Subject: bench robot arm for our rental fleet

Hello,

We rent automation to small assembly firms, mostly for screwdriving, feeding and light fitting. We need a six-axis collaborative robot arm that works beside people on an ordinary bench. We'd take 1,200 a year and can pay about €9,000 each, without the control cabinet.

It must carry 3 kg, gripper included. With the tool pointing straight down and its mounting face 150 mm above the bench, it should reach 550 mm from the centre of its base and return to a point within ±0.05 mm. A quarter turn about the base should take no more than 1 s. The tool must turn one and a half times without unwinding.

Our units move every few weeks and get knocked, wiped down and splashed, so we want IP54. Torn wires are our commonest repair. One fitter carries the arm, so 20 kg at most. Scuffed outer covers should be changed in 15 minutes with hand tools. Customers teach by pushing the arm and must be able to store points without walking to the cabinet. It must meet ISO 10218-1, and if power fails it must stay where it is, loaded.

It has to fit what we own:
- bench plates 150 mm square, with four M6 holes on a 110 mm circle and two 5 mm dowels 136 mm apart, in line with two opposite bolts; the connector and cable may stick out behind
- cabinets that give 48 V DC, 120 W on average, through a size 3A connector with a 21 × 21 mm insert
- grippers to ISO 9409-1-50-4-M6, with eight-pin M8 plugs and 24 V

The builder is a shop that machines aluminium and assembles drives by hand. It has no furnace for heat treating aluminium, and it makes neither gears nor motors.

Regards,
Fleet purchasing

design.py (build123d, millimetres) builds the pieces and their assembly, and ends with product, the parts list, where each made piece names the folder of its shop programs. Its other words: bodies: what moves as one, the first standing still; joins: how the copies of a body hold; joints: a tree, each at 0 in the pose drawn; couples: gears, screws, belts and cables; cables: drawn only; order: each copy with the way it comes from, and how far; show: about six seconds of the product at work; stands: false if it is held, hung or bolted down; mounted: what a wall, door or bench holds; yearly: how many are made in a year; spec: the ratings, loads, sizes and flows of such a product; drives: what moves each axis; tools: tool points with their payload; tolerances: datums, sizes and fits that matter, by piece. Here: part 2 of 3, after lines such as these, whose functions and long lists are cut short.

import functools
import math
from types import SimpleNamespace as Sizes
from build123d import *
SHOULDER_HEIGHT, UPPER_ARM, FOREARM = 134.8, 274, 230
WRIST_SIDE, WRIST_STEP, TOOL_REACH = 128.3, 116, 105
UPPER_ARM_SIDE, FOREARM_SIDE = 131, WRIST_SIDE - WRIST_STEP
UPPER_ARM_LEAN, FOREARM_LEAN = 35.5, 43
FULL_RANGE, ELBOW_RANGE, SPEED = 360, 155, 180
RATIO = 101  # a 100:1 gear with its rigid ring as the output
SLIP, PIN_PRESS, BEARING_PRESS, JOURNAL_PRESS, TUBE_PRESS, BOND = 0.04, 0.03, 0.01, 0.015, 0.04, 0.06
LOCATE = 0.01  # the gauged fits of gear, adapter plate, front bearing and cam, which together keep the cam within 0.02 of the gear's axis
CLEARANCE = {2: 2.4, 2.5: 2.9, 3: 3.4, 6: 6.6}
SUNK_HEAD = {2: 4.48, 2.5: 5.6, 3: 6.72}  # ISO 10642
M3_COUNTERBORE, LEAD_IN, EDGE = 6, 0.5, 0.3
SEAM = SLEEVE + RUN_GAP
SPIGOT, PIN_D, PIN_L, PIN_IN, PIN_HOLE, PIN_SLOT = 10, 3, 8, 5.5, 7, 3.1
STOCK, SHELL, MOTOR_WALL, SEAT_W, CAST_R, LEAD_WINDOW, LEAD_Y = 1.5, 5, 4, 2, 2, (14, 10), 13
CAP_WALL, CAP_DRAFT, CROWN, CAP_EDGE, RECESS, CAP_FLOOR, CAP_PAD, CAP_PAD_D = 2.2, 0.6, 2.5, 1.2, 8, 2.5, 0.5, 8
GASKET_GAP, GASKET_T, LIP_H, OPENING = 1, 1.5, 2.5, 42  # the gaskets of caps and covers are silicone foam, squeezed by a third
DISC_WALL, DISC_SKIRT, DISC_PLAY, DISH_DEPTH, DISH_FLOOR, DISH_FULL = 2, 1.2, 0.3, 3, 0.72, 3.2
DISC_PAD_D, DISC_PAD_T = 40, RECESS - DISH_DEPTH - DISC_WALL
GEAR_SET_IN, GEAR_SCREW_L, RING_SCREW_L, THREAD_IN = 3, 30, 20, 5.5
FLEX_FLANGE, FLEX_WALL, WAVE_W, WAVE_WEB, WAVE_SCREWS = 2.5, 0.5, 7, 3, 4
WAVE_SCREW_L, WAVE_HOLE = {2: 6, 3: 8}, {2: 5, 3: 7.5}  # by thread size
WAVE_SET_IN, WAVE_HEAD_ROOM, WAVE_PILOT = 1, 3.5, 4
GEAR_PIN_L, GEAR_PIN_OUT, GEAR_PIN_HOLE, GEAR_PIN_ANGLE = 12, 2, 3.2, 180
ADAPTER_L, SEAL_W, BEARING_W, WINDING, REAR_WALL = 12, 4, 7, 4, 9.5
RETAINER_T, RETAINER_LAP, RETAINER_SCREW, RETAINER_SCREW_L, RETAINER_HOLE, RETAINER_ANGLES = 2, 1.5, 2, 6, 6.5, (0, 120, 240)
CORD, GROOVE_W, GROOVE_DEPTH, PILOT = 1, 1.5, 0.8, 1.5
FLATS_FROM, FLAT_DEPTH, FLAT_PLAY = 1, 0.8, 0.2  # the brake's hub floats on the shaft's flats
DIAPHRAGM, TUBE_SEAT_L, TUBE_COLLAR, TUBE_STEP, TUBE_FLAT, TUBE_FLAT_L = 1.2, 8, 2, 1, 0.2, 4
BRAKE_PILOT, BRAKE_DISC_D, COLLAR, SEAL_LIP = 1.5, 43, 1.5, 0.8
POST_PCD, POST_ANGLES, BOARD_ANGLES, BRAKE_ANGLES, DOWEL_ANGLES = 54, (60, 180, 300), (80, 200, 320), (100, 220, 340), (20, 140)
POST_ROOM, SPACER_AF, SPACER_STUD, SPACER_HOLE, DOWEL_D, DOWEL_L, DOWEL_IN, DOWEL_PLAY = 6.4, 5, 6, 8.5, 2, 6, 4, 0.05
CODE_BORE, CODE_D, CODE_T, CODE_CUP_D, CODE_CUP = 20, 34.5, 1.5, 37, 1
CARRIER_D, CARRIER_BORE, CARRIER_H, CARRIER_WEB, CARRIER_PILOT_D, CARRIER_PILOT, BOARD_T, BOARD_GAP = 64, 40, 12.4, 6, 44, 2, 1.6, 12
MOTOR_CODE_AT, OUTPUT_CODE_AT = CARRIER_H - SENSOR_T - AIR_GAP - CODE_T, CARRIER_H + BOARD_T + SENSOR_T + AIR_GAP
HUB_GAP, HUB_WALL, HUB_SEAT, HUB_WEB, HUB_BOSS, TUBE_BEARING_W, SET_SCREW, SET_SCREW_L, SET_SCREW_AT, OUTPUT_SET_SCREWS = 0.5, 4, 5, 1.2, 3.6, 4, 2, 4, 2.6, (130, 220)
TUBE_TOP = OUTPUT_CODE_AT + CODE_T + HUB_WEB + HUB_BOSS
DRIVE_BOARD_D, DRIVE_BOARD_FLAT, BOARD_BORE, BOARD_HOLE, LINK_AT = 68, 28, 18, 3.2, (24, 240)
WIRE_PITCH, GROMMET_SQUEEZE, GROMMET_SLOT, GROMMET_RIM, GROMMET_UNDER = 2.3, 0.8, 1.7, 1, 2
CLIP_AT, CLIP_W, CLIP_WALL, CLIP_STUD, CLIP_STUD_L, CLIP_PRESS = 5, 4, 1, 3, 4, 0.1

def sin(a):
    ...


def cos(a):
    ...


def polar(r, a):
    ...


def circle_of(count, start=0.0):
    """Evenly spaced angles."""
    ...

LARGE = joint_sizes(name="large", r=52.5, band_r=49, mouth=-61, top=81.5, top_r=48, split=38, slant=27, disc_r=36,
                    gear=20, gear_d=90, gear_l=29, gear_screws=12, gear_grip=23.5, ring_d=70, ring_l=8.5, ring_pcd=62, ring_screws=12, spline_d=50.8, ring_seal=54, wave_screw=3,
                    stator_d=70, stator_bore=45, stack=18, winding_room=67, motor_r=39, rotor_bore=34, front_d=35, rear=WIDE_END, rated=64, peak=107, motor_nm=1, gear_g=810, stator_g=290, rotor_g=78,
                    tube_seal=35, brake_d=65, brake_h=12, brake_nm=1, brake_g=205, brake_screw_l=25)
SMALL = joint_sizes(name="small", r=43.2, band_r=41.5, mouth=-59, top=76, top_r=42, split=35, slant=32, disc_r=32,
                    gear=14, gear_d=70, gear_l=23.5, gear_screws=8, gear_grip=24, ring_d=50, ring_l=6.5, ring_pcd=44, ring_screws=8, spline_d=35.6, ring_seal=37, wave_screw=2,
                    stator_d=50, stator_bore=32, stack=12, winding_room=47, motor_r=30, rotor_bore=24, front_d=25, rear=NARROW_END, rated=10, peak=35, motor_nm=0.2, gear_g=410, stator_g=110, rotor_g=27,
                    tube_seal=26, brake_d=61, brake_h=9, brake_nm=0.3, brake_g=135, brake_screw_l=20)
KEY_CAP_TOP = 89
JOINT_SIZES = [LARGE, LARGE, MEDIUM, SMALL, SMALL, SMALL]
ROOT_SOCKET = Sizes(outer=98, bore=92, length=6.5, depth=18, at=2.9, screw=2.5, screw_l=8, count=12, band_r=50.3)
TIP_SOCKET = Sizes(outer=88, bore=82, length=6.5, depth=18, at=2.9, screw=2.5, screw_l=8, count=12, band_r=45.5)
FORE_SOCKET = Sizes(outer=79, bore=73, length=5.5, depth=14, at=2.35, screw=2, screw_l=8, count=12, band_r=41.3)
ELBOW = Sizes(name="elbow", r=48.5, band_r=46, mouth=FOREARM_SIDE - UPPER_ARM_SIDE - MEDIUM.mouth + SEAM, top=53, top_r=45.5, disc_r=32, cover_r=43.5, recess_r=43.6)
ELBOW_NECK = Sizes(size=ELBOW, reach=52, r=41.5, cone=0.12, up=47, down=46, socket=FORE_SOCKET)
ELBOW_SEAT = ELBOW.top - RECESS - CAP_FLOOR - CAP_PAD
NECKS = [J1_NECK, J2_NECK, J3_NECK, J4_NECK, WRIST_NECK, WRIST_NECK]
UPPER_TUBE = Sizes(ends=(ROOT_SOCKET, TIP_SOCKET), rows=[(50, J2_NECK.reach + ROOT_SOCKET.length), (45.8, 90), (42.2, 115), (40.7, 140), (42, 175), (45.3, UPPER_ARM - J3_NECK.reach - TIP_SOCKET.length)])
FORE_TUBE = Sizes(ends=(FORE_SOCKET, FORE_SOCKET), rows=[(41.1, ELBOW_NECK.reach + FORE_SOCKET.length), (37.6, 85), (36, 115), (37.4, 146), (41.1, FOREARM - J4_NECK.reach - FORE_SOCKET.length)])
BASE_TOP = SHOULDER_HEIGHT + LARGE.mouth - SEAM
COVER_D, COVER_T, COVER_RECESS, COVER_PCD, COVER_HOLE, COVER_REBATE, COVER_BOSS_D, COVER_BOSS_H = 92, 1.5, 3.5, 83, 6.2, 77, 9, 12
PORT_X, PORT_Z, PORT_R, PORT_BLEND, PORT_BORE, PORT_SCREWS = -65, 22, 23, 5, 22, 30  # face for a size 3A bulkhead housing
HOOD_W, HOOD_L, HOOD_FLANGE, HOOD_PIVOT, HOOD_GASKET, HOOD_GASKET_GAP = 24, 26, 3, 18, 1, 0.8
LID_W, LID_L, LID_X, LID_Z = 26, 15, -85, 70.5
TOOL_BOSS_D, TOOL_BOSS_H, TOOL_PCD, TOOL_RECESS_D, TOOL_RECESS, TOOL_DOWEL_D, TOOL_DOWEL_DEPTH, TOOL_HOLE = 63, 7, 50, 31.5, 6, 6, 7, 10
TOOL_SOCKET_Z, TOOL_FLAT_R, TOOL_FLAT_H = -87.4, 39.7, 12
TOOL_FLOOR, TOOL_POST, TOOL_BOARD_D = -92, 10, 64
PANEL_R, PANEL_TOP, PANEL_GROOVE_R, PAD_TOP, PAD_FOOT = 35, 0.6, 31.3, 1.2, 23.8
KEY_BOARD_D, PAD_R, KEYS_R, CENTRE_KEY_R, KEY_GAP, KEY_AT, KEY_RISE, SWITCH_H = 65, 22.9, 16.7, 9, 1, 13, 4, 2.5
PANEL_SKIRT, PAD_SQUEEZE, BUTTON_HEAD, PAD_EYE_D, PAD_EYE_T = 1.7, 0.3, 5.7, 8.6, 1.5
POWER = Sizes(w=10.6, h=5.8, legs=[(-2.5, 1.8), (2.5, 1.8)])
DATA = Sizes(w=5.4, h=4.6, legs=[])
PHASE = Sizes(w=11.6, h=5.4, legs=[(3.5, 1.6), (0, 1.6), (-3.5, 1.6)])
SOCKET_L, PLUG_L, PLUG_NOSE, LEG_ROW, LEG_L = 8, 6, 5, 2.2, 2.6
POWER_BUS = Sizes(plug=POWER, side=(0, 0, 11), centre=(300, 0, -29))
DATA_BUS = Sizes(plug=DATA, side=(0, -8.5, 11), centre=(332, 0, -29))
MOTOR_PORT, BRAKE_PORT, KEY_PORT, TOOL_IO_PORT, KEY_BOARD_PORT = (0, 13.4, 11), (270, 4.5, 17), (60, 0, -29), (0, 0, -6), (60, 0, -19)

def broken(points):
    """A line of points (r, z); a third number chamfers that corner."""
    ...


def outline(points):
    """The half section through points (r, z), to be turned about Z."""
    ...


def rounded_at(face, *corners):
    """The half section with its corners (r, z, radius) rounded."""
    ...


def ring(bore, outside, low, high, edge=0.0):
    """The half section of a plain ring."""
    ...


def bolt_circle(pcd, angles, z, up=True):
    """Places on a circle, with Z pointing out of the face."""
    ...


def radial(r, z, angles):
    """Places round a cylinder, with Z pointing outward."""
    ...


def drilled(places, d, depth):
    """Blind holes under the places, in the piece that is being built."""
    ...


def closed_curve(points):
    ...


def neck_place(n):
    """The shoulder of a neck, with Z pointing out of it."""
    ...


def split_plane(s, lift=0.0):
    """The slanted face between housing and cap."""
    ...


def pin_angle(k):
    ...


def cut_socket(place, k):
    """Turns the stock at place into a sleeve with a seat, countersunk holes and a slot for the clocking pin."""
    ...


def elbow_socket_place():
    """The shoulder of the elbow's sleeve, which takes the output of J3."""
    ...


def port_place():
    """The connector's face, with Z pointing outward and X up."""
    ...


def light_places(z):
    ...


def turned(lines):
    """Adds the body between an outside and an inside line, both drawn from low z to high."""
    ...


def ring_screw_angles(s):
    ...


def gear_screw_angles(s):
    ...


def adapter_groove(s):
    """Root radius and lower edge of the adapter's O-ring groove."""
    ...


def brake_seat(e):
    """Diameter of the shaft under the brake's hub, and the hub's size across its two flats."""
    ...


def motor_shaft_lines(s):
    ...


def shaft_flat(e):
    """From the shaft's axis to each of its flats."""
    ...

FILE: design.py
def make_motor_shaft(s):
    """Hollow; it carries the wave generator, the rotor, the brake's hub on two flats, and the motor's code ring. The front journal is m5, and hardened under the seal."""
    with BuildPart() as part:
        turned(motor_shaft_lines(s))
        drilled(bolt_circle(s.wave_pcd, circle_of(WAVE_SCREWS, 45), s.shaft_end, up=False), s.wave_screw, WAVE_HOLE[s.wave_screw])
        with Locations((0, 0, s.wall_top + FLATS_FROM)), PolarLocations(shaft_flat(s.rear), 2):
            Box(3, 20, 30, align=(Align.MIN, Align.CENTER, Align.MIN), mode=Mode.SUBTRACT)
    return part.part


def motor_hub_lines(e):
    """z = 0 is the brake's back."""
    boss, seat, bearing, cup, rim = e.shaft / 2 + HUB_WALL, (e.shaft - 1.5) / 2, (e.bearing - BEARING_PRESS) / 2, (CODE_D + BOND) / 2, MOTOR_CODE_AT + CODE_CUP
    return ([(boss, HUB_GAP, EDGE), (boss, HUB_SEAT), (CODE_CUP_D / 2, HUB_SEAT, EDGE), (CODE_CUP_D / 2, rim, 0.2)],
            [(seat, HUB_GAP, 0.2), (seat, HUB_SEAT), (bearing, HUB_SEAT), (bearing, MOTOR_CODE_AT, EDGE), (cup, MOTOR_CODE_AT), (cup, rim, 0.2)])


def make_motor_hub(e):
    """Carries the motor's code ring and the bearing that centres the output tube. It slides on the shaft, and is locked where a gauge on the brake's back gives the ring its air gap."""
    with BuildPart() as part:
        turned(motor_hub_lines(e))
        drilled(radial(e.shaft / 2 + HUB_WALL, SET_SCREW_AT, [180]), SET_SCREW, 6)
    return part.part


def output_hub_lines(e):
    bore, cup, ledge = (e.tube - TUBE_STEP) / 2, (CODE_D + BOND) / 2, OUTPUT_CODE_AT + CODE_T
    return ([(CODE_CUP_D / 2, ledge - CODE_CUP, 0.2), (CODE_CUP_D / 2, ledge + HUB_WEB, 0.2), (bore + HUB_WALL, ledge + HUB_WEB), (bore + HUB_WALL, TUBE_TOP, 0.2)],
            [(cup, ledge - CODE_CUP, 0.2), (cup, ledge), (bore, ledge, EDGE), (bore, TUBE_TOP, 0.2)])


def output_set_screws(e, sunk=0.0):
    return radial((e.tube - TUBE_STEP) / 2 + HUB_WALL - sunk, TUBE_TOP - HUB_BOSS / 2, OUTPUT_SET_SCREWS)


def make_output_hub(e):
    """Carries the output's code ring face down on the end of the tube. Two set screws on the tube's flats lock it over a feeler gauge, and free it for service."""
    with BuildPart() as part:
        turned(output_hub_lines(e))
        drilled(output_set_screws(e), SET_SCREW, HUB_WALL + 1)
    return part.part


def board_carrier_lines():
    pilot = (CARRIER_PILOT_D - SLIP) / 2
    return [(pilot, -CARRIER_PILOT, EDGE), (pilot, 0), (CARRIER_D / 2, 0, EDGE), (CARRIER_D / 2, CARRIER_H, EDGE)], [(CARRIER_BORE / 2, -CARRIER_PILOT, EDGE), (CARRIER_BORE / 2, CARRIER_H, EDGE)]


def clip_place():
    return radial(CARRIER_D / 2, CLIP_AT, [0])[0]


def make_board_carrier():
    """Stands on the brake round the motor's code ring. Two dowels locate the reading board on it; the cap's posts pass without touching."""
    with BuildPart() as part:
        turned(board_carrier_lines())
        drilled(bolt_circle(POST_PCD, BRAKE_ANGLES, CARRIER_H), CLEARANCE[3], CARRIER_H)
        drilled(bolt_circle(POST_PCD, BRAKE_ANGLES, CARRIER_H), M3_COUNTERBORE, CARRIER_H - CARRIER_WEB)
        drilled(bolt_circle(POST_PCD, BOARD_ANGLES, CARRIER_H), 3, SPACER_HOLE)
        drilled(bolt_circle(POST_PCD, POST_ANGLES, CARRIER_H), POST_ROOM, CARRIER_H)
        drilled(bolt_circle(POST_PCD, DOWEL_ANGLES, CARRIER_H), DOWEL_D, DOWEL_IN)
        drilled([clip_place()], CLIP_STUD, CLIP_STUD_L + 1)
    return part.part


TOOL_SHOULDER = SMALL.mouth - SEAM


def tool_flange_lines():
    k, face, boss, room = SMALL.socket, -TOOL_REACH, (TOOL_BOSS_D - 0.02) / 2, SMALL.socket.bore / 2 - SEAT_W
    end = TOOL_SHOULDER + k.length
    return ([(boss, face, LEAD_IN), (boss, face + TOOL_BOSS_H), (SMALL.band_r, face + TOOL_BOSS_H, LEAD_IN), (SMALL.band_r, TOOL_SHOULDER), (k.outer / 2, TOOL_SHOULDER), (k.outer / 2, end)],
            [(TOOL_RECESS_D / 2, face, LEAD_IN), (TOOL_RECESS_D / 2, face + TOOL_RECESS), (0, face + TOOL_RECESS), (0, TOOL_FLOOR), (room, TOOL_FLOOR), (room, end - SPIGOT), (k.bore / 2, end - SPIGOT), (k.bore / 2, end, LEAD_IN)])


def tool_socket_place():
    return radial(TOOL_FLAT_R, TOOL_SOCKET_Z, [0])[0]


def make_tool_flange():
    """The tool face to ISO 9409-1-50-4-M6, the room for the tool board, and the flat for the M8 socket."""
    with BuildPart() as part:
        turned(tool_flange_lines())
        cut_socket(Pos(0, 0, TOOL_SHOULDER), SMALL.socket)
        drilled(bolt_circle(TOOL_PCD, circle_of(4, 45), -TOOL_REACH, up=False), 6, TOOL_HOLE)
        drilled(bolt_circle(TOOL_PCD, [0], -TOOL_REACH, up=False), TOOL_DOWEL_D, TOOL_DOWEL_DEPTH)
        drilled(bolt_circle(POST_PCD, POST_ANGLES, TOOL_FLOOR), 3, SPACER_HOLE)
        with Locations(tool_socket_place()):
            Box(TOOL_FLAT_H, 40, 5, align=(Align.CENTER, Align.CENTER, Align.MIN), mode=Mode.SUBTRACT)
        drilled([tool_socket_place()], 8, 7)
    return part.part


# ======================================================================== circuit boards
# Holes on the posts' circle, as (angles, diameter)
END_BOARD_HOLES = [(POST_ANGLES, BOARD_HOLE)]
DRIVE_BOARD_HOLES = [(BOARD_ANGLES, BOARD_HOLE), (POST_ANGLES, POST_ROOM)]
READING_BOARD_HOLES = [*DRIVE_BOARD_HOLES, (DOWEL_ANGLES, DOWEL_D + DOWEL_PLAY)]


def round_board(d, holes, bore=0.0, flat=None, sockets=()):
    with BuildPart() as part:
        with BuildSketch():
            Circle(d / 2)
            if bore:
                Circle(bore / 2, mode=Mode.SUBTRACT)
            if flat:
                with Locations((flat, 0)):
                    Rectangle(d, d, align=(Align.MIN, Align.CENTER), mode=Mode.SUBTRACT)
            for angles, hole in holes:
                with Locations(*[polar(POST_PCD / 2, a) for a in angles]):
                    Circle(hole / 2, mode=Mode.SUBTRACT)
            for k, (angle, side, back) in sockets:
                for y, hole in k.legs:
                    with Locations(Rot(0, 0, angle) * Pos(back + LEG_ROW, side + y)):
                        Circle(hole / 2, mode=Mode.SUBTRACT)
        extrude(amount=BOARD_T)
    return part.part


def make_drive_board():
    return round_board(DRIVE_BOARD_D, DRIVE_BOARD_HOLES, BOARD_BORE, DRIVE_BOARD_FLAT, [(POWER, POWER_BUS.side), (POWER, POWER_BUS.centre), (PHASE, MOTOR_PORT)])


def make_reading_board():
    return round_board(CARRIER_D, READING_BOARD_HOLES, CODE_BORE)


def make_key_board():
    return round_board(KEY_BOARD_D, END_BOARD_HOLES)


def make_tool_board():
    return round_board(TOOL_BOARD_D, END_BOARD_HOLES)


# ======================================================================== bought parts
def revolved(section):
    with BuildPart() as part:
        revolve(section, Axis.Z)
    return part.part


def hex_socket(top, across, depth):
    extrude(Pos(0, 0, top) * Face(Wire.make_polygon([polar(across / math.sqrt(3), a) for a in circle_of(6)])), depth, dir=(0, 0, -1), mode=Mode.SUBTRACT)


def shank(d, length, top=0.0):
    return [(0, -length), (d / 2, -length, 0.12 * d), (d / 2, top)]


def make_cap_screw(d, length):
    """ISO 4762"""
    head, key = {2: (3.8, 1.5), 3: (5.5, 2.5)}[d]
    with BuildPart() as part:
        revolve(outline([*shank(d, length), (head / 2, 0), (head / 2, d, 0.1 * d), (0, d)]), Axis.Z)
        hex_socket(d, key, 0.55 * d)
    return part.part


def make_sunk_screw(d, length):
    """ISO 10642"""
    with BuildPart() as part:
        revolve(outline([*shank(d, length, (d - SUNK_HEAD[d]) / 2), (SUNK_HEAD[d] / 2, 0), (0, 0)]), Axis.Z)
        hex_socket(0, {2: 1.3, 2.5: 1.5, 3: 2}[d], 0.4 * d)
    return part.part


def make_button_screw(length):
    """ISO 7380, M3"""
    with BuildPart() as part:
        revolve(outline([*shank(3, length), (BUTTON_HEAD / 2, 0), (BUTTON_HEAD / 2, 0.25), (2.6, 0.66), (1.3, 1.65), (0, 1.65)]), Axis.Z)
        hex_socket(1.65, 2, 1)
    return part.part


def make_set_screw():
    """ISO 4026"""
    with BuildPart() as part:
        revolve(outline([*shank(SET_SCREW, SET_SCREW_L), (0, 0)]), Axis.Z)
        hex_socket(0, 0.9, 1.5)
    return part.part


def make_pin(length):
    """ISO 8752, sprung together in its hole."""
    r, bore = (PIN_D + PIN_PRESS) / 2, PIN_D / 2 - 0.6
    with BuildPart() as part:
        revolve(outline([(bore, 0), (r, 0, EDGE), (r, length, EDGE), (bore, length)]), Axis.Z, 345)
    return part.part


def make_dowel():
    """ISO 2338"""
    return revolved(outline([(0, 0), (DOWEL_D / 2, 0, 0.2), (DOWEL_D / 2, DOWEL_L, 0.2), (0, DOWEL_L)]))


def make_disc_pad():
    return revolved(outline([(0, 0), (DISC_PAD_D / 2, 0), (DISC_PAD_D / 2, DISC_PAD_T), (0, DISC_PAD_T)]))


def make_cable_clip():
    """Holds four wires side by side; z = 0 is the face that its stud is pushed into. The stud's ribs aren't drawn"""
    row, high = 4 * WIRE_PITCH, WIRE_PITCH + 2 * CLIP_WALL
    with BuildPart() as part:
        with BuildSketch(Plane.YZ):
            with Locations((0, high / 2)):
                RectangleRounded(row + 2 * CLIP_WALL, high, CLIP_WALL)
                RectangleRounded(row, WIRE_PITCH, 0.5, mode=Mode.SUBTRACT)
                Rectangle(GROMMET_SLOT, high, align=(Align.CENTER, Align.MIN), mode=Mode.SUBTRACT)
        extrude(amount=CLIP_W / 2, both=True)
        revolve(outline([*shank(CLIP_STUD + CLIP_PRESS, CLIP_STUD_L), (0, 0)]), Axis.Z)
    return part.part


def spacer_thread(length):
    return min(length - 1.5, 8)


def make_spacer(length):
    """Hexagon spacer, M3 male below and female above."""
    with BuildPart() as part:
        with BuildSketch():
            RegularPolygon(SPACER_AF / 2, 6, major_radius=False)
        extrude(amount=length)
        revolve(outline([*shank(3, SPACER_STUD), (0, 0)]), Axis.Z)
        drilled([Pos(0, 0, length)], 3, spacer_thread(length))
    return part.part


def ball_track(r, width):
    return [(r, 0, 0.1), (r, 0.3 * width), (r + 0.15 * width, 0.5 * width), (r, 0.7 * width), (r, width, 0.1)]


def make_inner_ring(bore, outside, width):
    return revolved(outline([(bore / 2, width, EDGE), (bore / 2, 0, EDGE), *ball_track(bore / 2 + 0.16 * (outside - bore), width)]))


def make_outer_ring(bore, outside, width):
    return revolved(outline([(outside / 2, width, EDGE), (outside / 2, 0, EDGE), *ball_track(bore / 2 + 0.16 * (outside - bore) + 0.05, width)]))


def make_o_ring(bore):
    with BuildPart() as part:
        Torus((bore + CORD) / 2, CORD / 2)
    return part.part


def make_lip_seal(bore, outside):
    """A radial shaft seal, its lip a little inside the shaft; open toward z = 0."""
    r, rim = bore / 2, outside / 2
    return revolved(outline([(rim - 1, 0), (rim, 0, EDGE), (rim, SEAL_W, EDGE), (r + 0.6, SEAL_W), (r - 0.1, 1), (r + 0.4, 0.4), (r + 1.2, 0.8), (r + 1.5, SEAL_W - 1), (rim - 1, SEAL_W - 1)]))


def make_wave_spring(outside):
    """Three waves of 0.3 strip, drawn 0.2 higher than the gap that it is squeezed into."""
    strip, height = 0.3, REAR_WALL - BEARING_W - BRAKE_PILOT + 0.2
    wave = lambda r: closed_curve([Vector(*polar(r, a), (height - strip) / 2 * (1 + cos(3 * a)) - 0.1) for a in circle_of(24)])
    with BuildPart() as part:
        add(Solid.extrude(Shell.make_loft([wave(outside / 2 - 2.3), wave(outside / 2 - 0.3)]).faces()[0], (0, 0, strip)))
    return part.part


def race_line(s, play):
    """The vee between the two rings of the crossed roller bearing, from front to back."""
    r, middle = s.ring_pcd / 2 + 3.8 + play, (s.gear_heads + s.gear_back - FLEX_FLANGE) / 2
    return [(r, middle - 2.5), (r + 2.5, middle), (r, middle + 2.5)]


def make_cross_outer(s):
    race, back = race_line(s, 0.05), s.gear_back - FLEX_FLANGE
    with BuildPart() as part:
        revolve(outline([(race[0][0], s.gear_heads), *race, (race[0][0], back), (s.gear_d / 2, back), (s.gear_d / 2, s.gear_heads, EDGE)]), Axis.Z)
        drilled(bolt_circle(s.gear_pcd, gear_screw_angles(s), back), CLEARANCE[3], s.gear_grip)
    return part.part


def make_cross_inner(s):
    race, front, back, bore = race_line(s, 0), s.gear_face + s.ring_l, s.gear_back - FLEX_FLANGE - 0.5, s.spline_d / 2 + 1
    with BuildPart() as part:
        revolve(outline([(race[0][0], front), *race, (race[0][0], back), (bore, back), (bore, front)]), Axis.Z)
        drilled(bolt_circle(s.ring_pcd, ring_screw_angles(s), front, up=False), 3, THREAD_IN + 1.5)
    return part.part


def make_rigid_ring(s):
    with BuildPart() as part:
        revolve(ring(s.spline_d + 0.1, s.ring_d, s.gear_face, s.gear_face + s.ring_l, EDGE), Axis.Z)
        revolve(ring(s.ring_seal - 0.3, s.ring_seal + 2 * CORD + 0.5, s.gear_face, s.gear_face + GROOVE_DEPTH), Axis.Z, mode=Mode.SUBTRACT)
        drilled(bolt_circle(s.ring_pcd, ring_screw_angles(s), s.gear_face, up=False), CLEARANCE[3], s.ring_l)
    return part.part


def make_flexspline(s):
    r, rim, flange, web = s.spline_d / 2, s.gear_d / 2, s.gear_d / 2 - 8.5, s.gear_back - 1.2
    with BuildPart() as part:
        revolve(outline([(r, s.gear_face + 0.5), (r, web), (flange, web), (flange, s.gear_back - FLEX_FLANGE), (rim, s.gear_back - FLEX_FLANGE), (rim, s.gear_back, LEAD_IN), (flange, s.gear_back),
                         (flange, web + FLEX_WALL), (r - FLEX_WALL, web + FLEX_WALL), (r - FLEX_WALL, s.gear_face + 0.5)]), Axis.Z)
        drilled(bolt_circle(s.gear_pcd, gear_screw_angles(s), s.gear_back), CLEARANCE[3], FLEX_FLANGE)
        drilled(bolt_circle(s.gear_pcd, [GEAR_PIN_ANGLE], s.gear_back), GEAR_PIN_HOLE, FLEX_FLANGE)
    return part.part


def make_wave_bearing(s):
    """The thin ball bearing on the cam."""
    return revolved(ring(s.front_d + 4, s.spline_d - 2 * FLEX_WALL - 0.1, s.cam_face, s.cam_face + WAVE_W, EDGE))


def make_wave_generator(s):
    """The cam, bored for the tube seal in front and for the shaft behind."""
    cam, seal, pilot, bore = s.front_d / 2 + 2, s.tube_seal / 2, s.front_d / 2 + LOCATE, s.rear.bore / 2
    ledge, web, back = s.cam_face + SEAL_W, s.shaft_end - WAVE_WEB, s.shaft_end + WAVE_PILOT
    with BuildPart() as part:
        revolve(outline([(cam, s.cam_face), (cam, back), (pilot, back, EDGE), (pilot, s.shaft_end), (bore, s.shaft_end), (bore, web), (seal - 0.5, web), (seal - 0.5, ledge), (seal, ledge), (seal, s.cam_face, EDGE)]), Axis.Z)
        drilled(bolt_circle(s.wave_pcd, circle_of(WAVE_SCREWS, 45), s.shaft_end), CLEARANCE[s.wave_screw], WAVE_WEB)
    return part.part


def make_stator(s):
    """The stack of sheets, with the potted ends of its winding."""
    bore, rim, coil_in, coil_out, low, high = s.stator_bore / 2, s.stator_d / 2, s.stator_bore / 2 + 1, s.winding_room / 2 - 0.7, s.stack_low, s.stack_high
    return revolved(outline([(bore, low), (coil_in, low), (coil_in, low - WINDING, 1.2), (coil_out, low - WINDING, 1.2), (coil_out, low), (rim, low), (rim, high, EDGE), (coil_out, high), (coil_out, high + WINDING, 1.2), (coil_in, high + WINDING, 1.2), (coil_in, high), (bore, high)]))


def make_rotor(s):
    return revolved(ring(s.rotor_bore, s.stator_bore - 1, s.stack_low, s.stack_high, EDGE))


def make_brake_body(s):
    """Pressure plate, armature, springs and coil, with three notches in the rim; z = 0 is its seat."""
    bore, rim, pilot, recess, disc, back = s.rear.shaft / 2 + 3.5, s.brake_d / 2, s.rear_bearing / 2 - LOCATE / 2, CARRIER_PILOT_D / 2, BRAKE_DISC_D / 2 + 0.5, s.brake_h
    with BuildPart() as part:
        revolve(outline([(bore, -BRAKE_PILOT), (pilot, -BRAKE_PILOT), (pilot, 0), (rim, 0, EDGE), (rim, 2), (rim - 0.8, 2), (rim - 0.8, 4.2), (rim, 4.2), (rim, back, LEAD_IN), (recess, back), (recess, back - CARRIER_PILOT - 0.2),
                         (bore, back - CARRIER_PILOT - 0.2), (bore, 4.2), (disc, 4.2), (disc, 2), (bore, 2)]), Axis.Z)
        drilled(bolt_circle(POST_PCD, BRAKE_ANGLES, back), CLEARANCE[3], back)
        with BuildSketch():
            with PolarLocations(rim, len(POST_ANGLES), POST_ANGLES[0]):
                SlotCenterToCenter(s.brake_d - POST_PCD, POST_ROOM)
        extrude(amount=back, mode=Mode.SUBTRACT)
    return part.part

def make_brake_disc(s):
    """The friction disc on its hub."""
    (d, flats), hub, rim, back = brake_seat(s.rear), s.rear.shaft / 2 + 3, BRAKE_DISC_D / 2, s.brake_h - CARRIER_PILOT
    with BuildPart() as part:
        revolve(outline([(0, FLATS_FROM), (hub, FLATS_FROM), (hub, 2.1), (rim, 2.1), (rim, 4.1), (hub, 4.1), (hub, back), (0, back)]), Axis.Z)
        with BuildSketch():
            Circle((d + SLIP) / 2)
            Rectangle(flats, 2 * d, mode=Mode.INTERSECT)
        extrude(amount=back, mode=Mode.SUBTRACT)
    return part.part


def make_code_ring(low):
    return revolved(ring(CODE_BORE, CODE_D, low, low + CODE_T, 0.2))


def make_cable_sleeve(s):
    """The smooth liner of the output tube, flared at its upper end."""
    r, low, high = (s.rear.tube_bore - BOND) / 2, s.gear_face - TUBE_SEAT_L - 1, s.brake_top + TUBE_TOP
    return revolved(outline([(r - 0.5, low), (r, low), (r, high), (r + 0.7, high), (r + 0.7, high + 0.5), (r - 0.5, high + 0.5, EDGE)]))


def key_section(k, play):
    """A plug's nose: a rectangle with two corners cut off, so that it goes in one way only."""
    w, low, high = k.w / 2 - 0.8 + play, 0.8 - play, k.h - 0.8 + play
    return Face(Wire.make_polygon([(SOCKET_L, y, z) for y, z in broken([(-w, low), (w, low), (w, high, 1), (-w, high, 1)])]))


def make_socket(k):
    """Lies on a board and opens toward +X."""
    with BuildPart() as part:
        Box(SOCKET_L, k.w, k.h, align=(Align.MIN, Align.CENTER, Align.MIN))
        extrude(key_section(k, 0), PLUG_NOSE + 0.3, dir=(-1, 0, 0), mode=Mode.SUBTRACT)
        for y, hole in k.legs:
            with Locations((LEG_ROW, y, 0)):
                Cylinder(hole / 2 - 0.15, LEG_L, align=(Align.CENTER, Align.CENTER, Align.MAX))
    return part.part


def make_plug(k):
    """The power and the data plug each pass the narrowest cable sleeve."""
    with BuildPart() as part:
        with BuildSketch(Plane((SOCKET_L, 0, k.h / 2), x_dir=(0, 1, 0), z_dir=(1, 0, 0))) as body:
            Rectangle(k.w - 0.4, k.h - 0.6)
            chamfer(body.vertices(), 1.2)
        extrude(amount=PLUG_L)
        extrude(key_section(k, 0.01), PLUG_NOSE, dir=(-1, 0, 0))
    return part.part


def make_link_socket():
    """Stacking socket, 2 x 5 at 1.27."""
    with BuildPart() as part:
        Box(3.4, 7, 4.4, align=(Align.CENTER, Align.CENTER, Align.MIN))
        with Locations((0, 0, 4.4)):
            Box(1.8, 5.6, 3.3, align=(Align.CENTER, Align.CENTER, Align.MAX), mode=Mode.SUBTRACT)
    return part.part


def make_link_header():
    with BuildPart() as part:
        with Locations((0, 0, BOARD_GAP)):
            Box(3.4, 7, 2.5, align=(Align.CENTER, Align.CENTER, Align.MAX))
            Box(1.8, 5.6, BOARD_GAP - 1.5, align=(Align.CENTER, Align.CENTER, Align.MAX))
    return part.part


def hood_flange():
    """The outline of the bulkhead housing's flange and of its gasket."""
    with BuildSketch() as flange:
        Polygon((20, -3), (20, 3), (13, 14), (-13, 14), (-20, 3), (-20, -3), (-13, -14), (13, -14), align=None)
        fillet(flange.vertices(), 3)
        RectangleRounded(21, 21, 1.5, mode=Mode.SUBTRACT)
        with PolarLocations(PORT_SCREWS / 2, 2):
            Circle(CLEARANCE[3] / 2, mode=Mode.SUBTRACT)
    return flange.sketch


def make_hood():
    """Bulkhead housing, size 3A; z = 0 is the base's face, X is up."""
    with BuildPart() as part:
        extrude(Pos(0, 0, HOOD_GASKET_GAP) * hood_flange(), HOOD_FLANGE - HOOD_GASKET_GAP)
        with BuildSketch(Plane.XY.offset(HOOD_FLANGE)):
            RectangleRounded(HOOD_W, HOOD_W, 2.5)
        extrude(amount=HOOD_L - HOOD_FLANGE)
        with Locations(Pos(0, 0, HOOD_PIVOT) * Rot(90, 0, 0)):
            Cylinder(2, HOOD_W + 6)
        with BuildSketch():
            RectangleRounded(21, 21, 1.5)
        extrude(amount=HOOD_L, mode=Mode.SUBTRACT)
    return part.part


def make_hood_gasket():
    with BuildPart() as part:
        extrude(hood_flange(), HOOD_GASKET)
    return part.part


def make_hood_insert():
    """21 x 21 insert with its contact sockets."""
    with BuildPart() as part:
        with BuildSketch(Plane.XY.offset(1)):
            RectangleRounded(21, 21, 1.5)
        extrude(amount=HOOD_L - 2)
        drilled([Pos(x, y, HOOD_L) for x in (-6, 0, 6) for y in (-6, 0, 6) if x or y], 2.5, 10)
    return part.part


def make_hood_lever():
    """The locking lever, swung open. An arched slot over each hook lets it spring, and the bridge has bend reliefs."""
    arch = (-1.5, 27)
    cheek = [(-3.5, 15), (-3.5, 22), (-0.5, 23.3), (-0.5, 30.7), (-7, 31.5), (-10, 35), (-4, 38.5), (10, 39), (13.4, 36), (13.4, 27), (10, 24), (4, 15)]
    with BuildPart() as part:
        with BuildSketch(Plane.XZ.offset(HOOD_W / 2 + 0.2)) as side:
            Polygon(*cheek[::-1], align=None)
            fillet(side.vertices(), 1.2)
            with Locations((0, HOOD_PIVOT)):
                Circle(2, mode=Mode.SUBTRACT)
            with Locations(arch):
                Circle(4, mode=Mode.SUBTRACT)
            SlotArc(Edge.make_circle(6.8, start_angle=-35, end_angle=45).translate(arch), 1.6, mode=Mode.SUBTRACT)
            with Locations((12.4, 26.6), (12.4, 36.4)):
                SlotOverall(5, 1.6, mode=Mode.SUBTRACT)
        extrude(amount=1)
        mirror(about=Plane.XZ)
        with Locations((12.8, 0, 31.5)):
            Box(1, HOOD_W + 1.4, 8)
        with BuildSketch(Plane((12.8, 0, 35), x_dir=(0, 1, 0), z_dir=(cos(36), 0, -sin(36)))):
            RectangleRounded(20, 12, 3, align=(Align.CENTER, Align.MIN))
        extrude(amount=0.5, both=True)
    return part.part


EYELET_T = 0.8


def make_lid():
    """The connector's protective lid, with its two pins on their pads, its wire lanyard and eyelet."""
    x, mouth = LID_Z - PORT_Z, PORT_X - LID_X
    eye, z = PORT_SCREWS / 2, HOOD_FLANGE + EYELET_T / 2
    with BuildPart() as part:
        with BuildSketch(Plane((x, 0, mouth - LID_L))):
            RectangleRounded(LID_W - 1.5, LID_W - 1.5, 3)
        extrude(amount=LID_L)
        with BuildSketch(Plane((x, 0, mouth - 2))):
            RectangleRounded(LID_W, LID_W, 3.5)
        extrude(amount=2)
        with Locations(Pos(x, 0, mouth - 8) * Rot(90, 0, 0)):
            Cylinder(1.5, LID_W + 4)
            Box(9, 7, LID_W - 0.5)
        with BuildSketch(Plane((x, 0, mouth))):
            RectangleRounded(LID_W - 4, LID_W - 4, 2)
        extrude(amount=2 - LID_L, mode=Mode.SUBTRACT)
        with BuildSketch(Plane((eye, 0, HOOD_FLANGE))):
            Circle(2.8)
            Rectangle(7, 2.4, align=(Align.MIN, Align.CENTER))
            Circle(CLEARANCE[3] / 2, mode=Mode.SUBTRACT)
        extrude(amount=EYELET_T)
        with Locations(Pos(eye + 8, 0, z) * Rot(0, 90, 0)):
            Cylinder(1.3, 4.6)
        wire = Edge.make_spline([Vector(eye + 9, 0, z), Vector(eye + 22, 0, -2.5), Vector(x - 2, 0, -1.5), Vector(x, 0, mouth - LID_L + 1)], [Vector(1, 0, 0), Vector(0, 0, 1)])
        sweep(Face(Wire.make_circle(0.7, Plane(wire @ 0, z_dir=wire % 0))), wire)
    return part.part


def make_tool_socket():
    """M8 panel socket with eight contacts: a round collar with two spanner flats, a neck, and a grooved, rounded nose; z = 0 is its seat."""
    section = outline([(0, -11), (3, -11), (3, -6.5), (4, -6.5, 0.4), (4, 0), (5.5, 0), (5.5, 2.2, 0.5), (4.2, 2.2), (4.2, 4.2), (5, 4.2, 0.4), (5, 7.2, 0.3), (4.3, 7.2), (4.3, 8), (4.9, 8), (4.9, 10.5), (3.3, 10.5), (3.3, 7), (0, 7)])
    with BuildPart() as part:
        revolve(rounded_at(section, (4.9, 10.5, 1.2)), Axis.Z)
        with PolarLocations(5, 2):
            Box(2, 12, 3, align=(Align.MIN, Align.CENTER, Align.MIN), mode=Mode.SUBTRACT)
    return part.part


# ======================================================================== where everything sits
def frame(origin, x_dir, z_dir):
    return Plane(origin, x_dir=x_dir, z_dir=z_dir).location


UP_ARM, UP_FORE = Vector(0, sin(UPPER_ARM_LEAN), cos(UPPER_ARM_LEAN)), Vector(0, -sin(FOREARM_LEAN), cos(FOREARM_LEAN))
AT_J2 = Vector(UPPER_ARM_SIDE, 0, SHOULDER_HEIGHT)
AT_J3 = AT_J2 + UP_ARM * UPPER_ARM
AT_ELBOW = Vector(FOREARM_SIDE, AT_J3.Y, AT_J3.Z)
AT_J4 = AT_ELBOW + UP_FORE * FOREARM
AT_J5 = AT_J4 + Vector(WRIST_STEP, 0, 0)
AT_J6 = AT_J5 + Vector(0, -WRIST_STEP, 0)
HOUSINGS = [frame((0, 0, SHOULDER_HEIGHT), (1, 0, 0), (0, 0, 1)), frame(AT_J2, UP_ARM, (1, 0, 0)), frame(AT_J3, -UP_ARM, (1, 0, 0)),
            frame(AT_J4, -UP_FORE, (-1, 0, 0)), frame(AT_J5, (-1, 0, 0), (0, 1, 0)), frame(AT_J6, (0, 1, 0), (0, 0, 1))]
UPPER_PLACE, FORE_PLACE, ELBOW_PLACE = frame(AT_J2, (1, 0, 0), UP_ARM), frame(AT_ELBOW, (-1, 0, 0), UP_FORE), frame(AT_ELBOW, UP_FORE, (-1, 0, 0))
TOOL_PLACE = HOUSINGS[5] * Rot(0, 0, 180)
NECK_PLACES = [place * neck_place(n) for place, n in zip(HOUSINGS, NECKS)]
# The socket that each joint's output sits in
OUTPUT_SOCKETS = [Pos(0, 0, BASE_TOP), NECK_PLACES[0], ELBOW_PLACE * elbow_socket_place(), NECK_PLACES[4], NECK_PLACES[5], TOOL_PLACE * Pos(0, 0, TOOL_SHOULDER)]
OUTPUTS = [place * Pos(0, 0, SEAM - s.mouth) for place, s in zip(OUTPUT_SOCKETS, JOINT_SIZES)]
LINKS = ["base", "shoulder", "upper arm", "forearm", "wrist 1", "wrist 2", "flange"]
HOUSING_LINK = ["shoulder", "upper arm", "upper arm", "forearm", "wrist 1", "wrist 2"]
OUTPUT_LINK = ["base", "shoulder", "forearm", "wrist 1", "wrist 2", "flange"]
HOUSING_NAMES = ["J1 housing", "J2 housing", "J3 housing", "J4 housing", "Wrist housing", "Wrist housing"]
CAP_NAMES = ["Cap large", "Cap large", "Cap medium", "Cap small", "Cap small", "Key cap"]
DISC_NAMES = ["Disc large", "Disc large", "Disc white", "Disc grey", "Disc grey"]
CAP_TOPS = [s.top for s in JOINT_SIZES[:5]] + [KEY_CAP_TOP]

places, bodies, joins, drives, couples, wiring = {}, {link: [] for link in LINKS}, [], [], [], []


def put(piece, place, body):
    """Notes a copy of a piece, and gives its name."""
    places.setdefault(piece, []).append(place)
    bodies.setdefault(body, []).append(name := f"{piece}-{len(places[piece])}")
    return name


def copies(piece, shape):
    return [place * shape for place in places[piece]]


def point(place, x=0.0, y=0.0, z=0.0):
    return [round(v, 4) for v in (place * Pos(x, y, z)).position]


def way(place, x=0.0, y=0.0, z=0.0):
    return [round(v, 6) for v in ((place * Pos(x, y, z)).position - place.position).normalized()]


def step(what, place, sign=1, travel=40):
    """A step of the order: the copies come along the Z of place."""
    return {"put": what if isinstance(what, list) else [what], "from": way(place, z=sign), "travel": travel}


def group(name, first, *steps):
    return {"group": name, "steps": [{"put": [first]}, *steps]}


def joined(a, b, how):
    joins.append([a, b, how])
    return a


def screws(piece, spots, body, travel=35):
    """One step for screws that stand side by side."""
    return step([put(piece, at, body) for at in spots], spots[0], 1, travel)


def radial_screws(place, k, body):
    """The steps that fasten a spigot in the socket at place."""
    return [screws(f"Sunk screw M{k.screw:g}", [place * at], body, 15) for at in radial(k.outer / 2, k.at, circle_of(k.count))]


def clocking_pin(place, k, owner, body):
    at = place * radial(k.bore / 2 - PIN_IN, k.at, [pin_angle(k)])[0]
    return step(joined(put("Clocking pin", at, body), owner, "press"), at, 1, 12)


def port(where, below=False):
    """A socket's place on a board."""
    angle, side, back = where
    return Rot(0, 0, angle) * (Pos(back, side, 0) * Rot(180, 0, 0) if below else Pos(back, side, BOARD_T))


def connect(kind, at, board, body, plugged=True):
    """The step that solders a socket to a board, and the one that plugs its lead in."""
    socket = joined(put(f"{kind} socket", at, body), board, "solder")
    plug = joined(put(f"{kind} plug", at, body), socket, "press") if plugged else None  # plugs hold by their sprung contacts or a latch, and come out by hand
    return step(socket, at, 1, 10), {"put": [plug], "path": [[6 * v for v in way(at, x=1)], [30 * v for v in way(at, z=1)]]}


def bearing(name, at, inner_body, outer_body):
    return [put(f"{name} inner ring", at, inner_body), put(f"{name} outer ring", at, outer_body)]


def module(i):
    """Places the parts of joint i, and gives the group that builds it up. The steps that plug its harness in wait in wiring."""
    s, at, out, case, driven, name = JOINT_SIZES[i], HOUSINGS[i], OUTPUTS[i], HOUSING_LINK[i], OUTPUT_LINK[i], f"J{i + 1}"
    e, size, spin, lift = s.rear, s.name, f"J{i + 1} rotor", lambda z: at * Pos(0, 0, z)
    on_circle = lambda angles, z: [at * p for p in bolt_circle(POST_PCD, angles, z)]
    housing = put(HOUSING_NAMES[i], at, case)
    stator = joined(put(f"Stator {size}", at, case), housing, "glue")

    # Adapter plate with the motor's shaft
    adapter, shaft = put(f"Adapter plate {size}", at, case), put(f"Motor shaft {size}", at, spin)
    lip_seal = joined(put(f"Lip seal {size}", lift(s.gear_back + SEAL_LIP), case), adapter, "press")
    gear_pin = joined(put("Gear pin", at * bolt_circle(s.gear_pcd, [GEAR_PIN_ANGLE], s.gear_back - GEAR_PIN_OUT)[0], case), adapter, "press")
    front = bearing(f"Front bearing {size}", lift(s.adapter_end - BEARING_W), spin, case)
    retainer = put(f"Bearing retainer {size}", lift(s.adapter_end), case)
    retainer_screws = screws("Retainer screw", [at * p for p in bolt_circle(s.retainer_pcd, RETAINER_ANGLES, s.adapter_end + RETAINER_T)], case, 15)
    rotor = joined(put(f"Rotor {size}", at, spin), shaft, "glue")
    adapter_ring = put(f"Adapter O-ring {size}", lift(adapter_groove(s)[1] + GROOVE_W / 2), case)
    gear_ring = put(f"Gear O-ring {size}", lift(s.gear_back + GROOVE_DEPTH / 2), case)
    joined(front[0], shaft, "press")
    rotor_set = group(f"{name} shaft", adapter, step(gear_pin, at, -1, 15), step(lip_seal, at), step(adapter_ring, at, 1, 15), step(gear_ring, at, -1, 15),
                      group(f"{name} journal", shaft, step(front, at, -1, 45)), step(f"@{name} journal", at, 1, 50), step(retainer, at, 1, 70), retainer_screws, step(rotor, at, 1, 70))

    # Gear; the tube seal keeps its grease from the shaft's bore, and so from the brake
    flexspline, rigid_ring, wave_bearing, cam = put(f"Flexspline {size}", at, case), put(f"Rigid ring {size}", out, driven), put(f"Wave bearing {size}", at, spin), put(f"Wave generator {size}", at, spin)
    gear = [flexspline, put(f"Cross roller outer ring {size}", at, case), put(f"Cross roller inner ring {size}", out, driven), rigid_ring, wave_bearing, cam]
    gear_screws = screws("Gear screw", [at * p for p in bolt_circle(s.gear_pcd, gear_screw_angles(s), s.gear_heads, up=False)], case, 45)
    wave_screws = screws(f"Cam screw M{s.wave_screw}", [at * p for p in bolt_circle(s.wave_pcd, circle_of(WAVE_SCREWS, 45), s.shaft_end - WAVE_WEB, up=False)], spin, 25)
    tube_seal = joined(put(f"Tube seal {size}", lift(s.cam_face), spin), cam, "press")

    # Output
    mouth_seal = joined(put(f"Mouth seal {size}", lift(s.mouth + EDGE + SEAL_W) * Rot(180, 0, 0), case), housing, "press")
    flange = put(f"Output flange {size}", out, driven)
    tube = joined(put(f"Output tube {size}", at, driven), flange, "press")
    output = group(f"{name} output", flange, step(tube, out, 1, 20), clocking_pin(OUTPUT_SOCKETS[i], s.socket, flange, driven))
    flange_ring = put(f"Output O-ring {size}", out * Pos(0, 0, s.gear_face + GROOVE_DEPTH / 2), driven)
    ring_screws = screws("Output screw", [out * p for p in bolt_circle(s.ring_pcd, ring_screw_angles(s), s.ring_heads, up=False)], driven)

    # Rear bearing, brake and the motor's code ring
    rear = bearing(f"Rear bearing {e.name}", lift(s.wall_low), spin, case)
    spring = put(f"Wave spring {e.name}", lift(s.wall_low + BEARING_W), case)
    brake = [put(f"Brake body {size}", lift(s.wall_top), case), put(f"Brake disc {size}", lift(s.wall_top), spin)]
    back = lift(s.brake_top)
    motor_hub = put(f"Motor hub {e.name}", back, spin)
    centring = bearing(f"Tube bearing {e.name}", lift(s.brake_top + HUB_SEAT), driven, spin)
    joins.extend([[rear[0], shaft, "press"], [centring[1], motor_hub, "press"]])
    motor_code = joined(put("Motor code ring", back, spin), motor_hub, "glue")
    set_screw = screws("Set screw", [back * radial(shaft_flat(e) + SET_SCREW_L, SET_SCREW_AT, [180])[0]], spin, 12)

    # Carrier, reading board and the output's code ring
    carrier = put("Board carrier", back, case)
    dowels = [joined(put("Board dowel", p, case), carrier, "press") for p in on_circle(DOWEL_ANGLES, s.reading_board - DOWEL_IN)]
    clip = joined(put("Cable clip", back * clip_place(), case), carrier, "press")
    brake_screws = screws("Brake screw" if s.brake_screw_l == LARGE.brake_screw_l else "Brake screw short", on_circle(BRAKE_ANGLES, s.brake_top + CARRIER_WEB), case, 45)
    reading, drive = put("Reading board", lift(s.reading_board), case), put("Drive board", lift(s.drive_board), case)
    link = lift(s.reading_board + BOARD_T) * Rot(0, 0, LINK_AT[1]) * Pos(LINK_AT[0], 0, 0)
    link_socket, link_header = joined(put("Link socket", link, case), reading, "solder"), joined(put("Link header", link, case), drive, "solder")
    spacers = screws(f"Spacer {BOARD_GAP}", on_circle(BOARD_ANGLES, s.reading_board + BOARD_T), case)
    output_hub = put(f"Output hub {e.name}", back, driven)
    output_code = joined(put("Output code ring", back, driven), output_hub, "glue")
    hub_screws = [screws("Set screw", [back * p], driven, 12) for p in output_set_screws(e, TUBE_FLAT)]
    sleeve = joined(put(f"Cable sleeve {size}", out, driven), tube, "glue")

    # Drive board, and the posts that carry the cap straight from the housing
    ports = [("Power", POWER_BUS.side, True), ("Power", POWER_BUS.centre, i < 5), ("Data", DATA_BUS.side, True), ("Data", DATA_BUS.centre, True),
             ("Motor", MOTOR_PORT, True), ("Signal", BRAKE_PORT, True), ("Signal", KEY_PORT, i == 5)]
    fitted = [connect(kind, lift(s.drive_board) * port(where), drive, case, used) for kind, where, used in ports]
    board_screws = screws("Button screw", on_circle(BOARD_ANGLES, s.drive_board + BOARD_T), case)
    posts = screws(f"Spacer {cap_post(i)}", on_circle(POST_ANGLES, s.wall_top), case, 60)
    grommet = joined(put("Cable grommet", lift(s.drive_board) * Rot(0, 0, POWER_BUS.centre[0]), case), drive, "press")
    wiring.append([*[plug for _, plug in fitted if plug["put"][0]], step(grommet, at, 1, 15)])

    drives.append({"joint": name, "by": [stator, rotor], "rated": s.rated, "peak": s.peak, "speed": SPEED, "brake": True})
    couples.append({"follows": spin, "drive": name, "ratio": -RATIO if i < 2 else RATIO, "between": [wave_bearing, flexspline if i < 2 else rigid_ring], "unit": True})
    return group(
        name, housing, step(stator, at, -1, 80),
        rotor_set, step(f"@{name} shaft", at, -1, 110), step(gear, at, -1, 45), gear_screws, wave_screws, step(tube_seal, at, -1, 15),
        step(rear, at, 1, 60), step(spring, at, 1, 60), step(brake, at, 1, 60),
        step(mouth_seal, at, -1, 15), step(flange_ring, at, -1, 15), output, step(f"@{name} output", at, -1, 135), ring_screws,
        group(f"{name} motor code", motor_hub, step(centring, at, 1, 15), step(motor_code, at, 1, 15)), step(f"@{name} motor code", at, 1, 50), set_screw,
        group(f"{name} carrier", carrier, step(dowels, at, 1, 10), step(clip, back * clip_place(), 1, 10)), step(f"@{name} carrier", at, 1, 50), brake_screws,
        group(f"{name} reading board", reading, step(link_socket, at, 1, 10)), step(f"@{name} reading board", at), spacers,
        group(f"{name} output code", output_hub, step(output_code, at, -1, 15)), step(f"@{name} output code", at, 1, 50), *hub_screws, step(sleeve, at, 1, 140),
        group(f"{name} drive board", drive, step(link_header, at, -1, 15), *[solder for solder, _ in fitted]), step(f"@{name} drive board", at), board_screws, posts)


def cap_post(i):
    """Length of the posts between the housing of joint i and its cap."""
    return round(CAP_TOPS[i] - RECESS - CAP_FLOOR - CAP_PAD - JOINT_SIZES[i].wall_top)


def seam(i):
    """The steps that fasten the output of joint i in its socket and cover the screws."""
    s, at, body = JOINT_SIZES[i], OUTPUT_SOCKETS[i], OUTPUT_LINK[i]
    support, band = put(f"Support ring {s.name}", at * Rot(0, 0, 3 * pin_angle(s.socket)), body), put(f"Joint band {s.name}", at, body)
    return [*radial_screws(at, s.socket, body), {"put": [support], "in_place": "opened"}, {"put": [band], "in_place": "opened"}]


def tube_seam(at, k, band, body):
    return [*radial_screws(at, k, body), {"put": [put(band, at, body)], "in_place": "opened"}]


def arm_tube(name, t, place, necks, castings, body):
    tube = put(name, place, body)
    joins.extend([tube, f"{casting}-1", "glue"] for casting in castings)
    return group(name, tube, *[clocking_pin(at, k, tube, body) for at, k in zip(necks, t.ends)])


def disc(name, end, shell, body):
    """The steps that stick a disc into the recess of the cap whose top is at end."""
    pad = joined(put("Disc pad", end * Pos(0, 0, -RECESS), body), shell, "glue")
    return [step(pad, end, 1, 20), step(joined(put(name, end, body), pad, "glue"), end, 1, 20)]


def cap(i):
    """The steps that plug joint i in and close it."""
    s, at, body, top = JOINT_SIZES[i], HOUSINGS[i], HOUSING_LINK[i], CAP_TOPS[i]
    gasket, shell = put(f"Cap gasket {s.name}", at * split_plane(s).location, body), put(CAP_NAMES[i], at, body)
    steps, floor, end = [*wiring[i], step(gasket, at, 1, 90), step(shell, at, 1, 90)], top - RECESS, at * Pos(0, 0, top)
    if i < 5:
        return [*steps, screws("Button screw", [at * p for p in bolt_circle(POST_PCD, POST_ANGLES, floor)], body), *disc(DISC_NAMES[i], end * Rot(0, 0, 45 * (i > 2)), shell, body)]
    board, tape = put("Key board", at * Pos(0, 0, floor), body), joined(put("Panel gasket", at * Pos(0, 0, floor), body), shell, "glue")
    panel = joined(put("Key panel", end, body), tape, "glue")
    solder, plug = connect("Signal", at * Pos(0, 0, floor) * port(KEY_BOARD_PORT, below=True), board, body)
    lights = [joined(put("Light guide", end * p, body), panel, "glue") for p in light_places(PANEL_TOP - DISC_WALL)]
    return [*steps, group("keys", board, solder, plug), step("@keys", at, 1, 25), screws("Key board screw", [at * p for p in bolt_circle(POST_PCD, POST_ANGLES, floor + BOARD_T)], body),
            step(tape, at, 1, 20), step(put("Keypad", end, body), at, 1, 20), group("panel", panel, step(lights, at, -1, 15)), step("@panel", at, 1, 20)]


def foot():
    """The steps that fit out the base, once J1 stands on it."""
    at, floor = port_place(), Pos(0, 0, COVER_RECESS - COVER_T)
    hood = [put(piece, at, "base") for piece in ("Connector housing", "Connector insert")]
    return [step(put("Connector gasket", at, "base"), at), step(hood, at), step(put("Connector lid", at, "base"), at * Rot(0, 90, 0), 1, 80),
            *[screws("Connector screw", [at * Pos(x, 0, HOOD_FLANGE + EYELET_T * (x > 0))], "base") for x in (PORT_SCREWS / 2, -PORT_SCREWS / 2)],
            step(joined(put("Connector lever", at, "base"), hood[0], "snap"), at),
            step(put("Base gasket", Pos(0, 0, COVER_RECESS + GASKET_GAP - GASKET_T), "base"), floor, -1, 15),
            step(put("Base cover", floor, "base"), floor, -1, 15), screws("Cover screw", bolt_circle(COVER_PCD, circle_of(4), COVER_RECESS - COVER_T, up=False), "base")]


def tool_end():
    """The group of the tool flange."""
    at, body = TOOL_PLACE, "flange"
    flange, socket, board_at = put("Tool flange", at, body), at * tool_socket_place(), at * Pos(0, 0, TOOL_FLOOR + TOOL_POST)
    board = put("Tool board", board_at, body)
    (data_socket, data_plug), signals = connect("Data", board_at * port(DATA_BUS.centre), board, body), connect("Signal", board_at * port(TOOL_IO_PORT, below=True), board, body)
    return group("tool", flange, step(put("Tool socket", socket, body), socket, 1, 20), screws(f"Spacer {TOOL_POST}", [at * p for p in bolt_circle(POST_PCD, POST_ANGLES, TOOL_FLOOR)], body, 45),
                 group("tool board", board, data_socket, *signals), step("@tool board", at), screws("Button screw", [board_at * p for p in bolt_circle(POST_PCD, POST_ANGLES, BOARD_T)], body), data_plug)


def elbow():
    """The group of the elbow."""
    at, body = ELBOW_PLACE, "forearm"
    casting, cover = put("Elbow", at, body), put("Elbow cover", at, body)
    return group("elbow", casting, step(put("Elbow gasket", at * Pos(0, 0, ELBOW_SEAT), body), at, 1, 20), step(cover, at, 1, 20),
                 screws("Button screw", [at * p for p in bolt_circle(POST_PCD, POST_ANGLES, ELBOW.top - RECESS)], body),
                 *disc("Disc light", at * Pos(0, 0, ELBOW.top), cover, body))


ELBOW_NECK_PLACE = ELBOW_PLACE * neck_place(ELBOW_NECK)
order = [
    {"put": [put("Base", Location(), "base")]},
    module(0), step("@J1", OUTPUT_SOCKETS[0]), *seam(0), *foot(),
    module(1), step("@J2", OUTPUT_SOCKETS[1]), *seam(1),
    arm_tube("Upper arm tube", UPPER_TUBE, UPPER_PLACE, NECK_PLACES[1:3], HOUSING_NAMES[1:3], "upper arm"), step("@Upper arm tube", UPPER_PLACE), *tube_seam(NECK_PLACES[1], ROOT_SOCKET, "Tube band large", "upper arm"),
    module(2), step("@J3", UPPER_PLACE), *tube_seam(NECK_PLACES[2], TIP_SOCKET, "Tube band medium", "upper arm"),
    elbow(), step("@elbow", OUTPUT_SOCKETS[2], -1), *seam(2),
    arm_tube("Forearm tube", FORE_TUBE, FORE_PLACE, [ELBOW_NECK_PLACE, NECK_PLACES[3]], ["Elbow", HOUSING_NAMES[3]], "forearm"), step("@Forearm tube", FORE_PLACE), *tube_seam(ELBOW_NECK_PLACE, FORE_SOCKET, "Tube band small", "forearm"),
    module(3), step("@J4", FORE_PLACE), *tube_seam(NECK_PLACES[3], FORE_SOCKET, "Tube band small", "forearm"),
    module(4), step("@J5", OUTPUT_SOCKETS[3], -1), *seam(3),
    module(5), step("@J6", OUTPUT_SOCKETS[4], -1), *seam(4),
    tool_end(), step("@tool", OUTPUT_SOCKETS[5], -1), *seam(5),
    *[closing for i in range(6) for closing in cap(i)],
]


# ======================================================================== cables
def along(body, place, stations):
    """Stations (x, y, z, heading) of a lead in the frame place; its wires lie side by side along that frame's Y, or level where the lead turns about Z."""
    beside = lambda x, y, z: (-y, x, 0) if x or y else (0, 1, 0)
    return [(body, Vector(point(place, x, y, z)), Vector(way(place, *heading)), Vector(way(place, *beside(*heading)))) for x, y, z, heading in stations]


def backward(stations):
    return [(body, at, -heading, side) for body, at, heading, side in stations[::-1]]


OUT, IN, LEFT, RIGHT, UP, DOWN = (1, 0, 0), (-1, 0, 0), (0, 1, 0), (0, -1, 0), (0, 0, 1), (0, 0, -1)
TAIL, BEND, ARCH_R, ARCH_RISE = SOCKET_L + PLUG_L, 10, 6.8, 2.6


def through_tube(i, bus):
    """From a centre plug of joint i in an arch through the grommet, and down the output tube to the flange's face.
    The wires twist freely from the grommet to the clip in the next housing, and have 15 mm of slack in the neck; the slack isn't drawn"""
    s, (angle, _, back), case = JOINT_SIZES[i], bus.centre, HOUSING_LINK[i]
    z = s.drive_board + BOARD_T + bus.plug.h / 2
    plug = along(case, HOUSINGS[i] * Rot(0, 0, angle), [(back + TAIL, 0, z, OUT), (-ARCH_R, 0, z + ARCH_RISE, OUT)])
    grommet = along(case, HOUSINGS[i] * Rot(0, 0, POWER_BUS.centre[0]), [(0, 0, z + ARCH_RISE - ARCH_R, DOWN), (0, 0, s.brake_top + TUBE_TOP, DOWN)])
    return plug + grommet + along(OUTPUT_LINK[i], OUTPUTS[i], [(0, 0, s.gear_face, DOWN), (0, 0, s.gear_face - TUBE_SEAT_L, DOWN)])


def through_neck(i, bus):
    """From a side plug of joint i through the clip, down past the motor, and out along the neck's axis."""
    s, (_, y, back), clip = JOINT_SIZES[i], bus.side, CARRIER_D / 2 + CLIP_WALL + WIRE_PITCH / 2
    z, held, run = s.drive_board + BOARD_T + bus.plug.h / 2, s.brake_top + CLIP_AT, max(s.motor_r + 4, clip)
    return along(HOUSING_LINK[i], HOUSINGS[i], [(back + TAIL, y, z, OUT), (clip, y, z - clip + back + TAIL, DOWN), (clip, 0, held + CLIP_W / 2, DOWN), (clip, 0, held - CLIP_W / 2, DOWN),
                                                (run, 0, s.wall_top + 1, DOWN), (run, 0, BEND, DOWN), (run + BEND, 0, 0, OUT)])


def down_to_motor(i, where, k, end):
    """From a plug at the board's edge down beside the brake, and in to the point end of the plug's frame."""
    s, (angle, y, back), (x1, y1, z1) = JOINT_SIZES[i], where, end
    z, run = s.drive_board + BOARD_T + k.h / 2, math.sqrt(max(s.motor_r + 4.4, s.brake_d / 2 + 5) ** 2 - y * y)
    bend = min(run - x1, 6)
    level = [(run - bend, y1, z1, IN)] if run - bend > x1 + 1 else []
    return along(HOUSING_LINK[i], HOUSINGS[i] * Rot(0, 0, angle), [(back + TAIL, y, z, OUT), (run, y, z - run + back + TAIL, DOWN), (run, y1, z1 + bend, DOWN), *level, (x1, y1, z1, IN)])


def wires(stations, *kinds, pitch=0.0):
    """One cable for each kind (diameter, colour) along the stations."""
    sides, sign = [stations[0][3]], 1
    for before, station in zip(stations, stations[1:]):
        sign *= -1 if station[3].dot(before[3]) < -1e-3 else 1
        sides.append(station[3] * sign)
    return [{"d": d, "finish": f"{colour} plastic", "through": [[body, list(at + side * pitch * (k - (len(kinds) - 1) / 2)), list(heading)] for (body, at, heading, _), side in zip(stations, sides)]} for k, (d, colour) in enumerate(kinds)]


def harness(bus):
    """The six sections of the power or the data bus, from the base connector to the drive board of J6."""
    from_base = along("base", Location(), [(PORT_X - 1, 0, PORT_Z, OUT), (-25, 0, PORT_Z, OUT), (0, 0, PORT_Z + 25, UP)])
    round_elbow = along("forearm", ELBOW_PLACE, [(0, 0, -30, UP), (30, 0, 0, OUT)])
    tube, neck = ([run(i, bus) for i in range(6)] for run in (through_tube, through_neck))
    return [from_base + backward(tube[0]), neck[0] + backward(tube[1]), neck[1] + backward(neck[2]), tube[2] + round_elbow + backward(neck[3]),
            tube[3] + backward(neck[4]), tube[4] + backward(neck[5])]

def to_tool_board():
    """The last section of the data bus. Its loop over the tool board lets the tool flange stand 50 mm off while the plug goes in."""
    angle, _, back = DATA_BUS.centre
    r, high, low = -(back + TAIL + 4), SMALL.gear_face - TUBE_SEAT_L - 2 - ARCH_R, TOOL_FLOOR + TOOL_POST + BOARD_T + DATA.h / 2
    loop = [(ARCH_R, 0, high, OUT), (ARCH_R + r, r, high - 1, LEFT), (ARCH_R, 2 * r, high - 2.5, IN), (ARCH_R - r, r, low + 0.5, RIGHT), (back + TAIL, 0, low, IN)]
    return through_tube(5, DATA_BUS) + along("flange", TOOL_PLACE * Rot(0, 0, angle), [(0, 0, high + ARCH_R, DOWN), *loop])
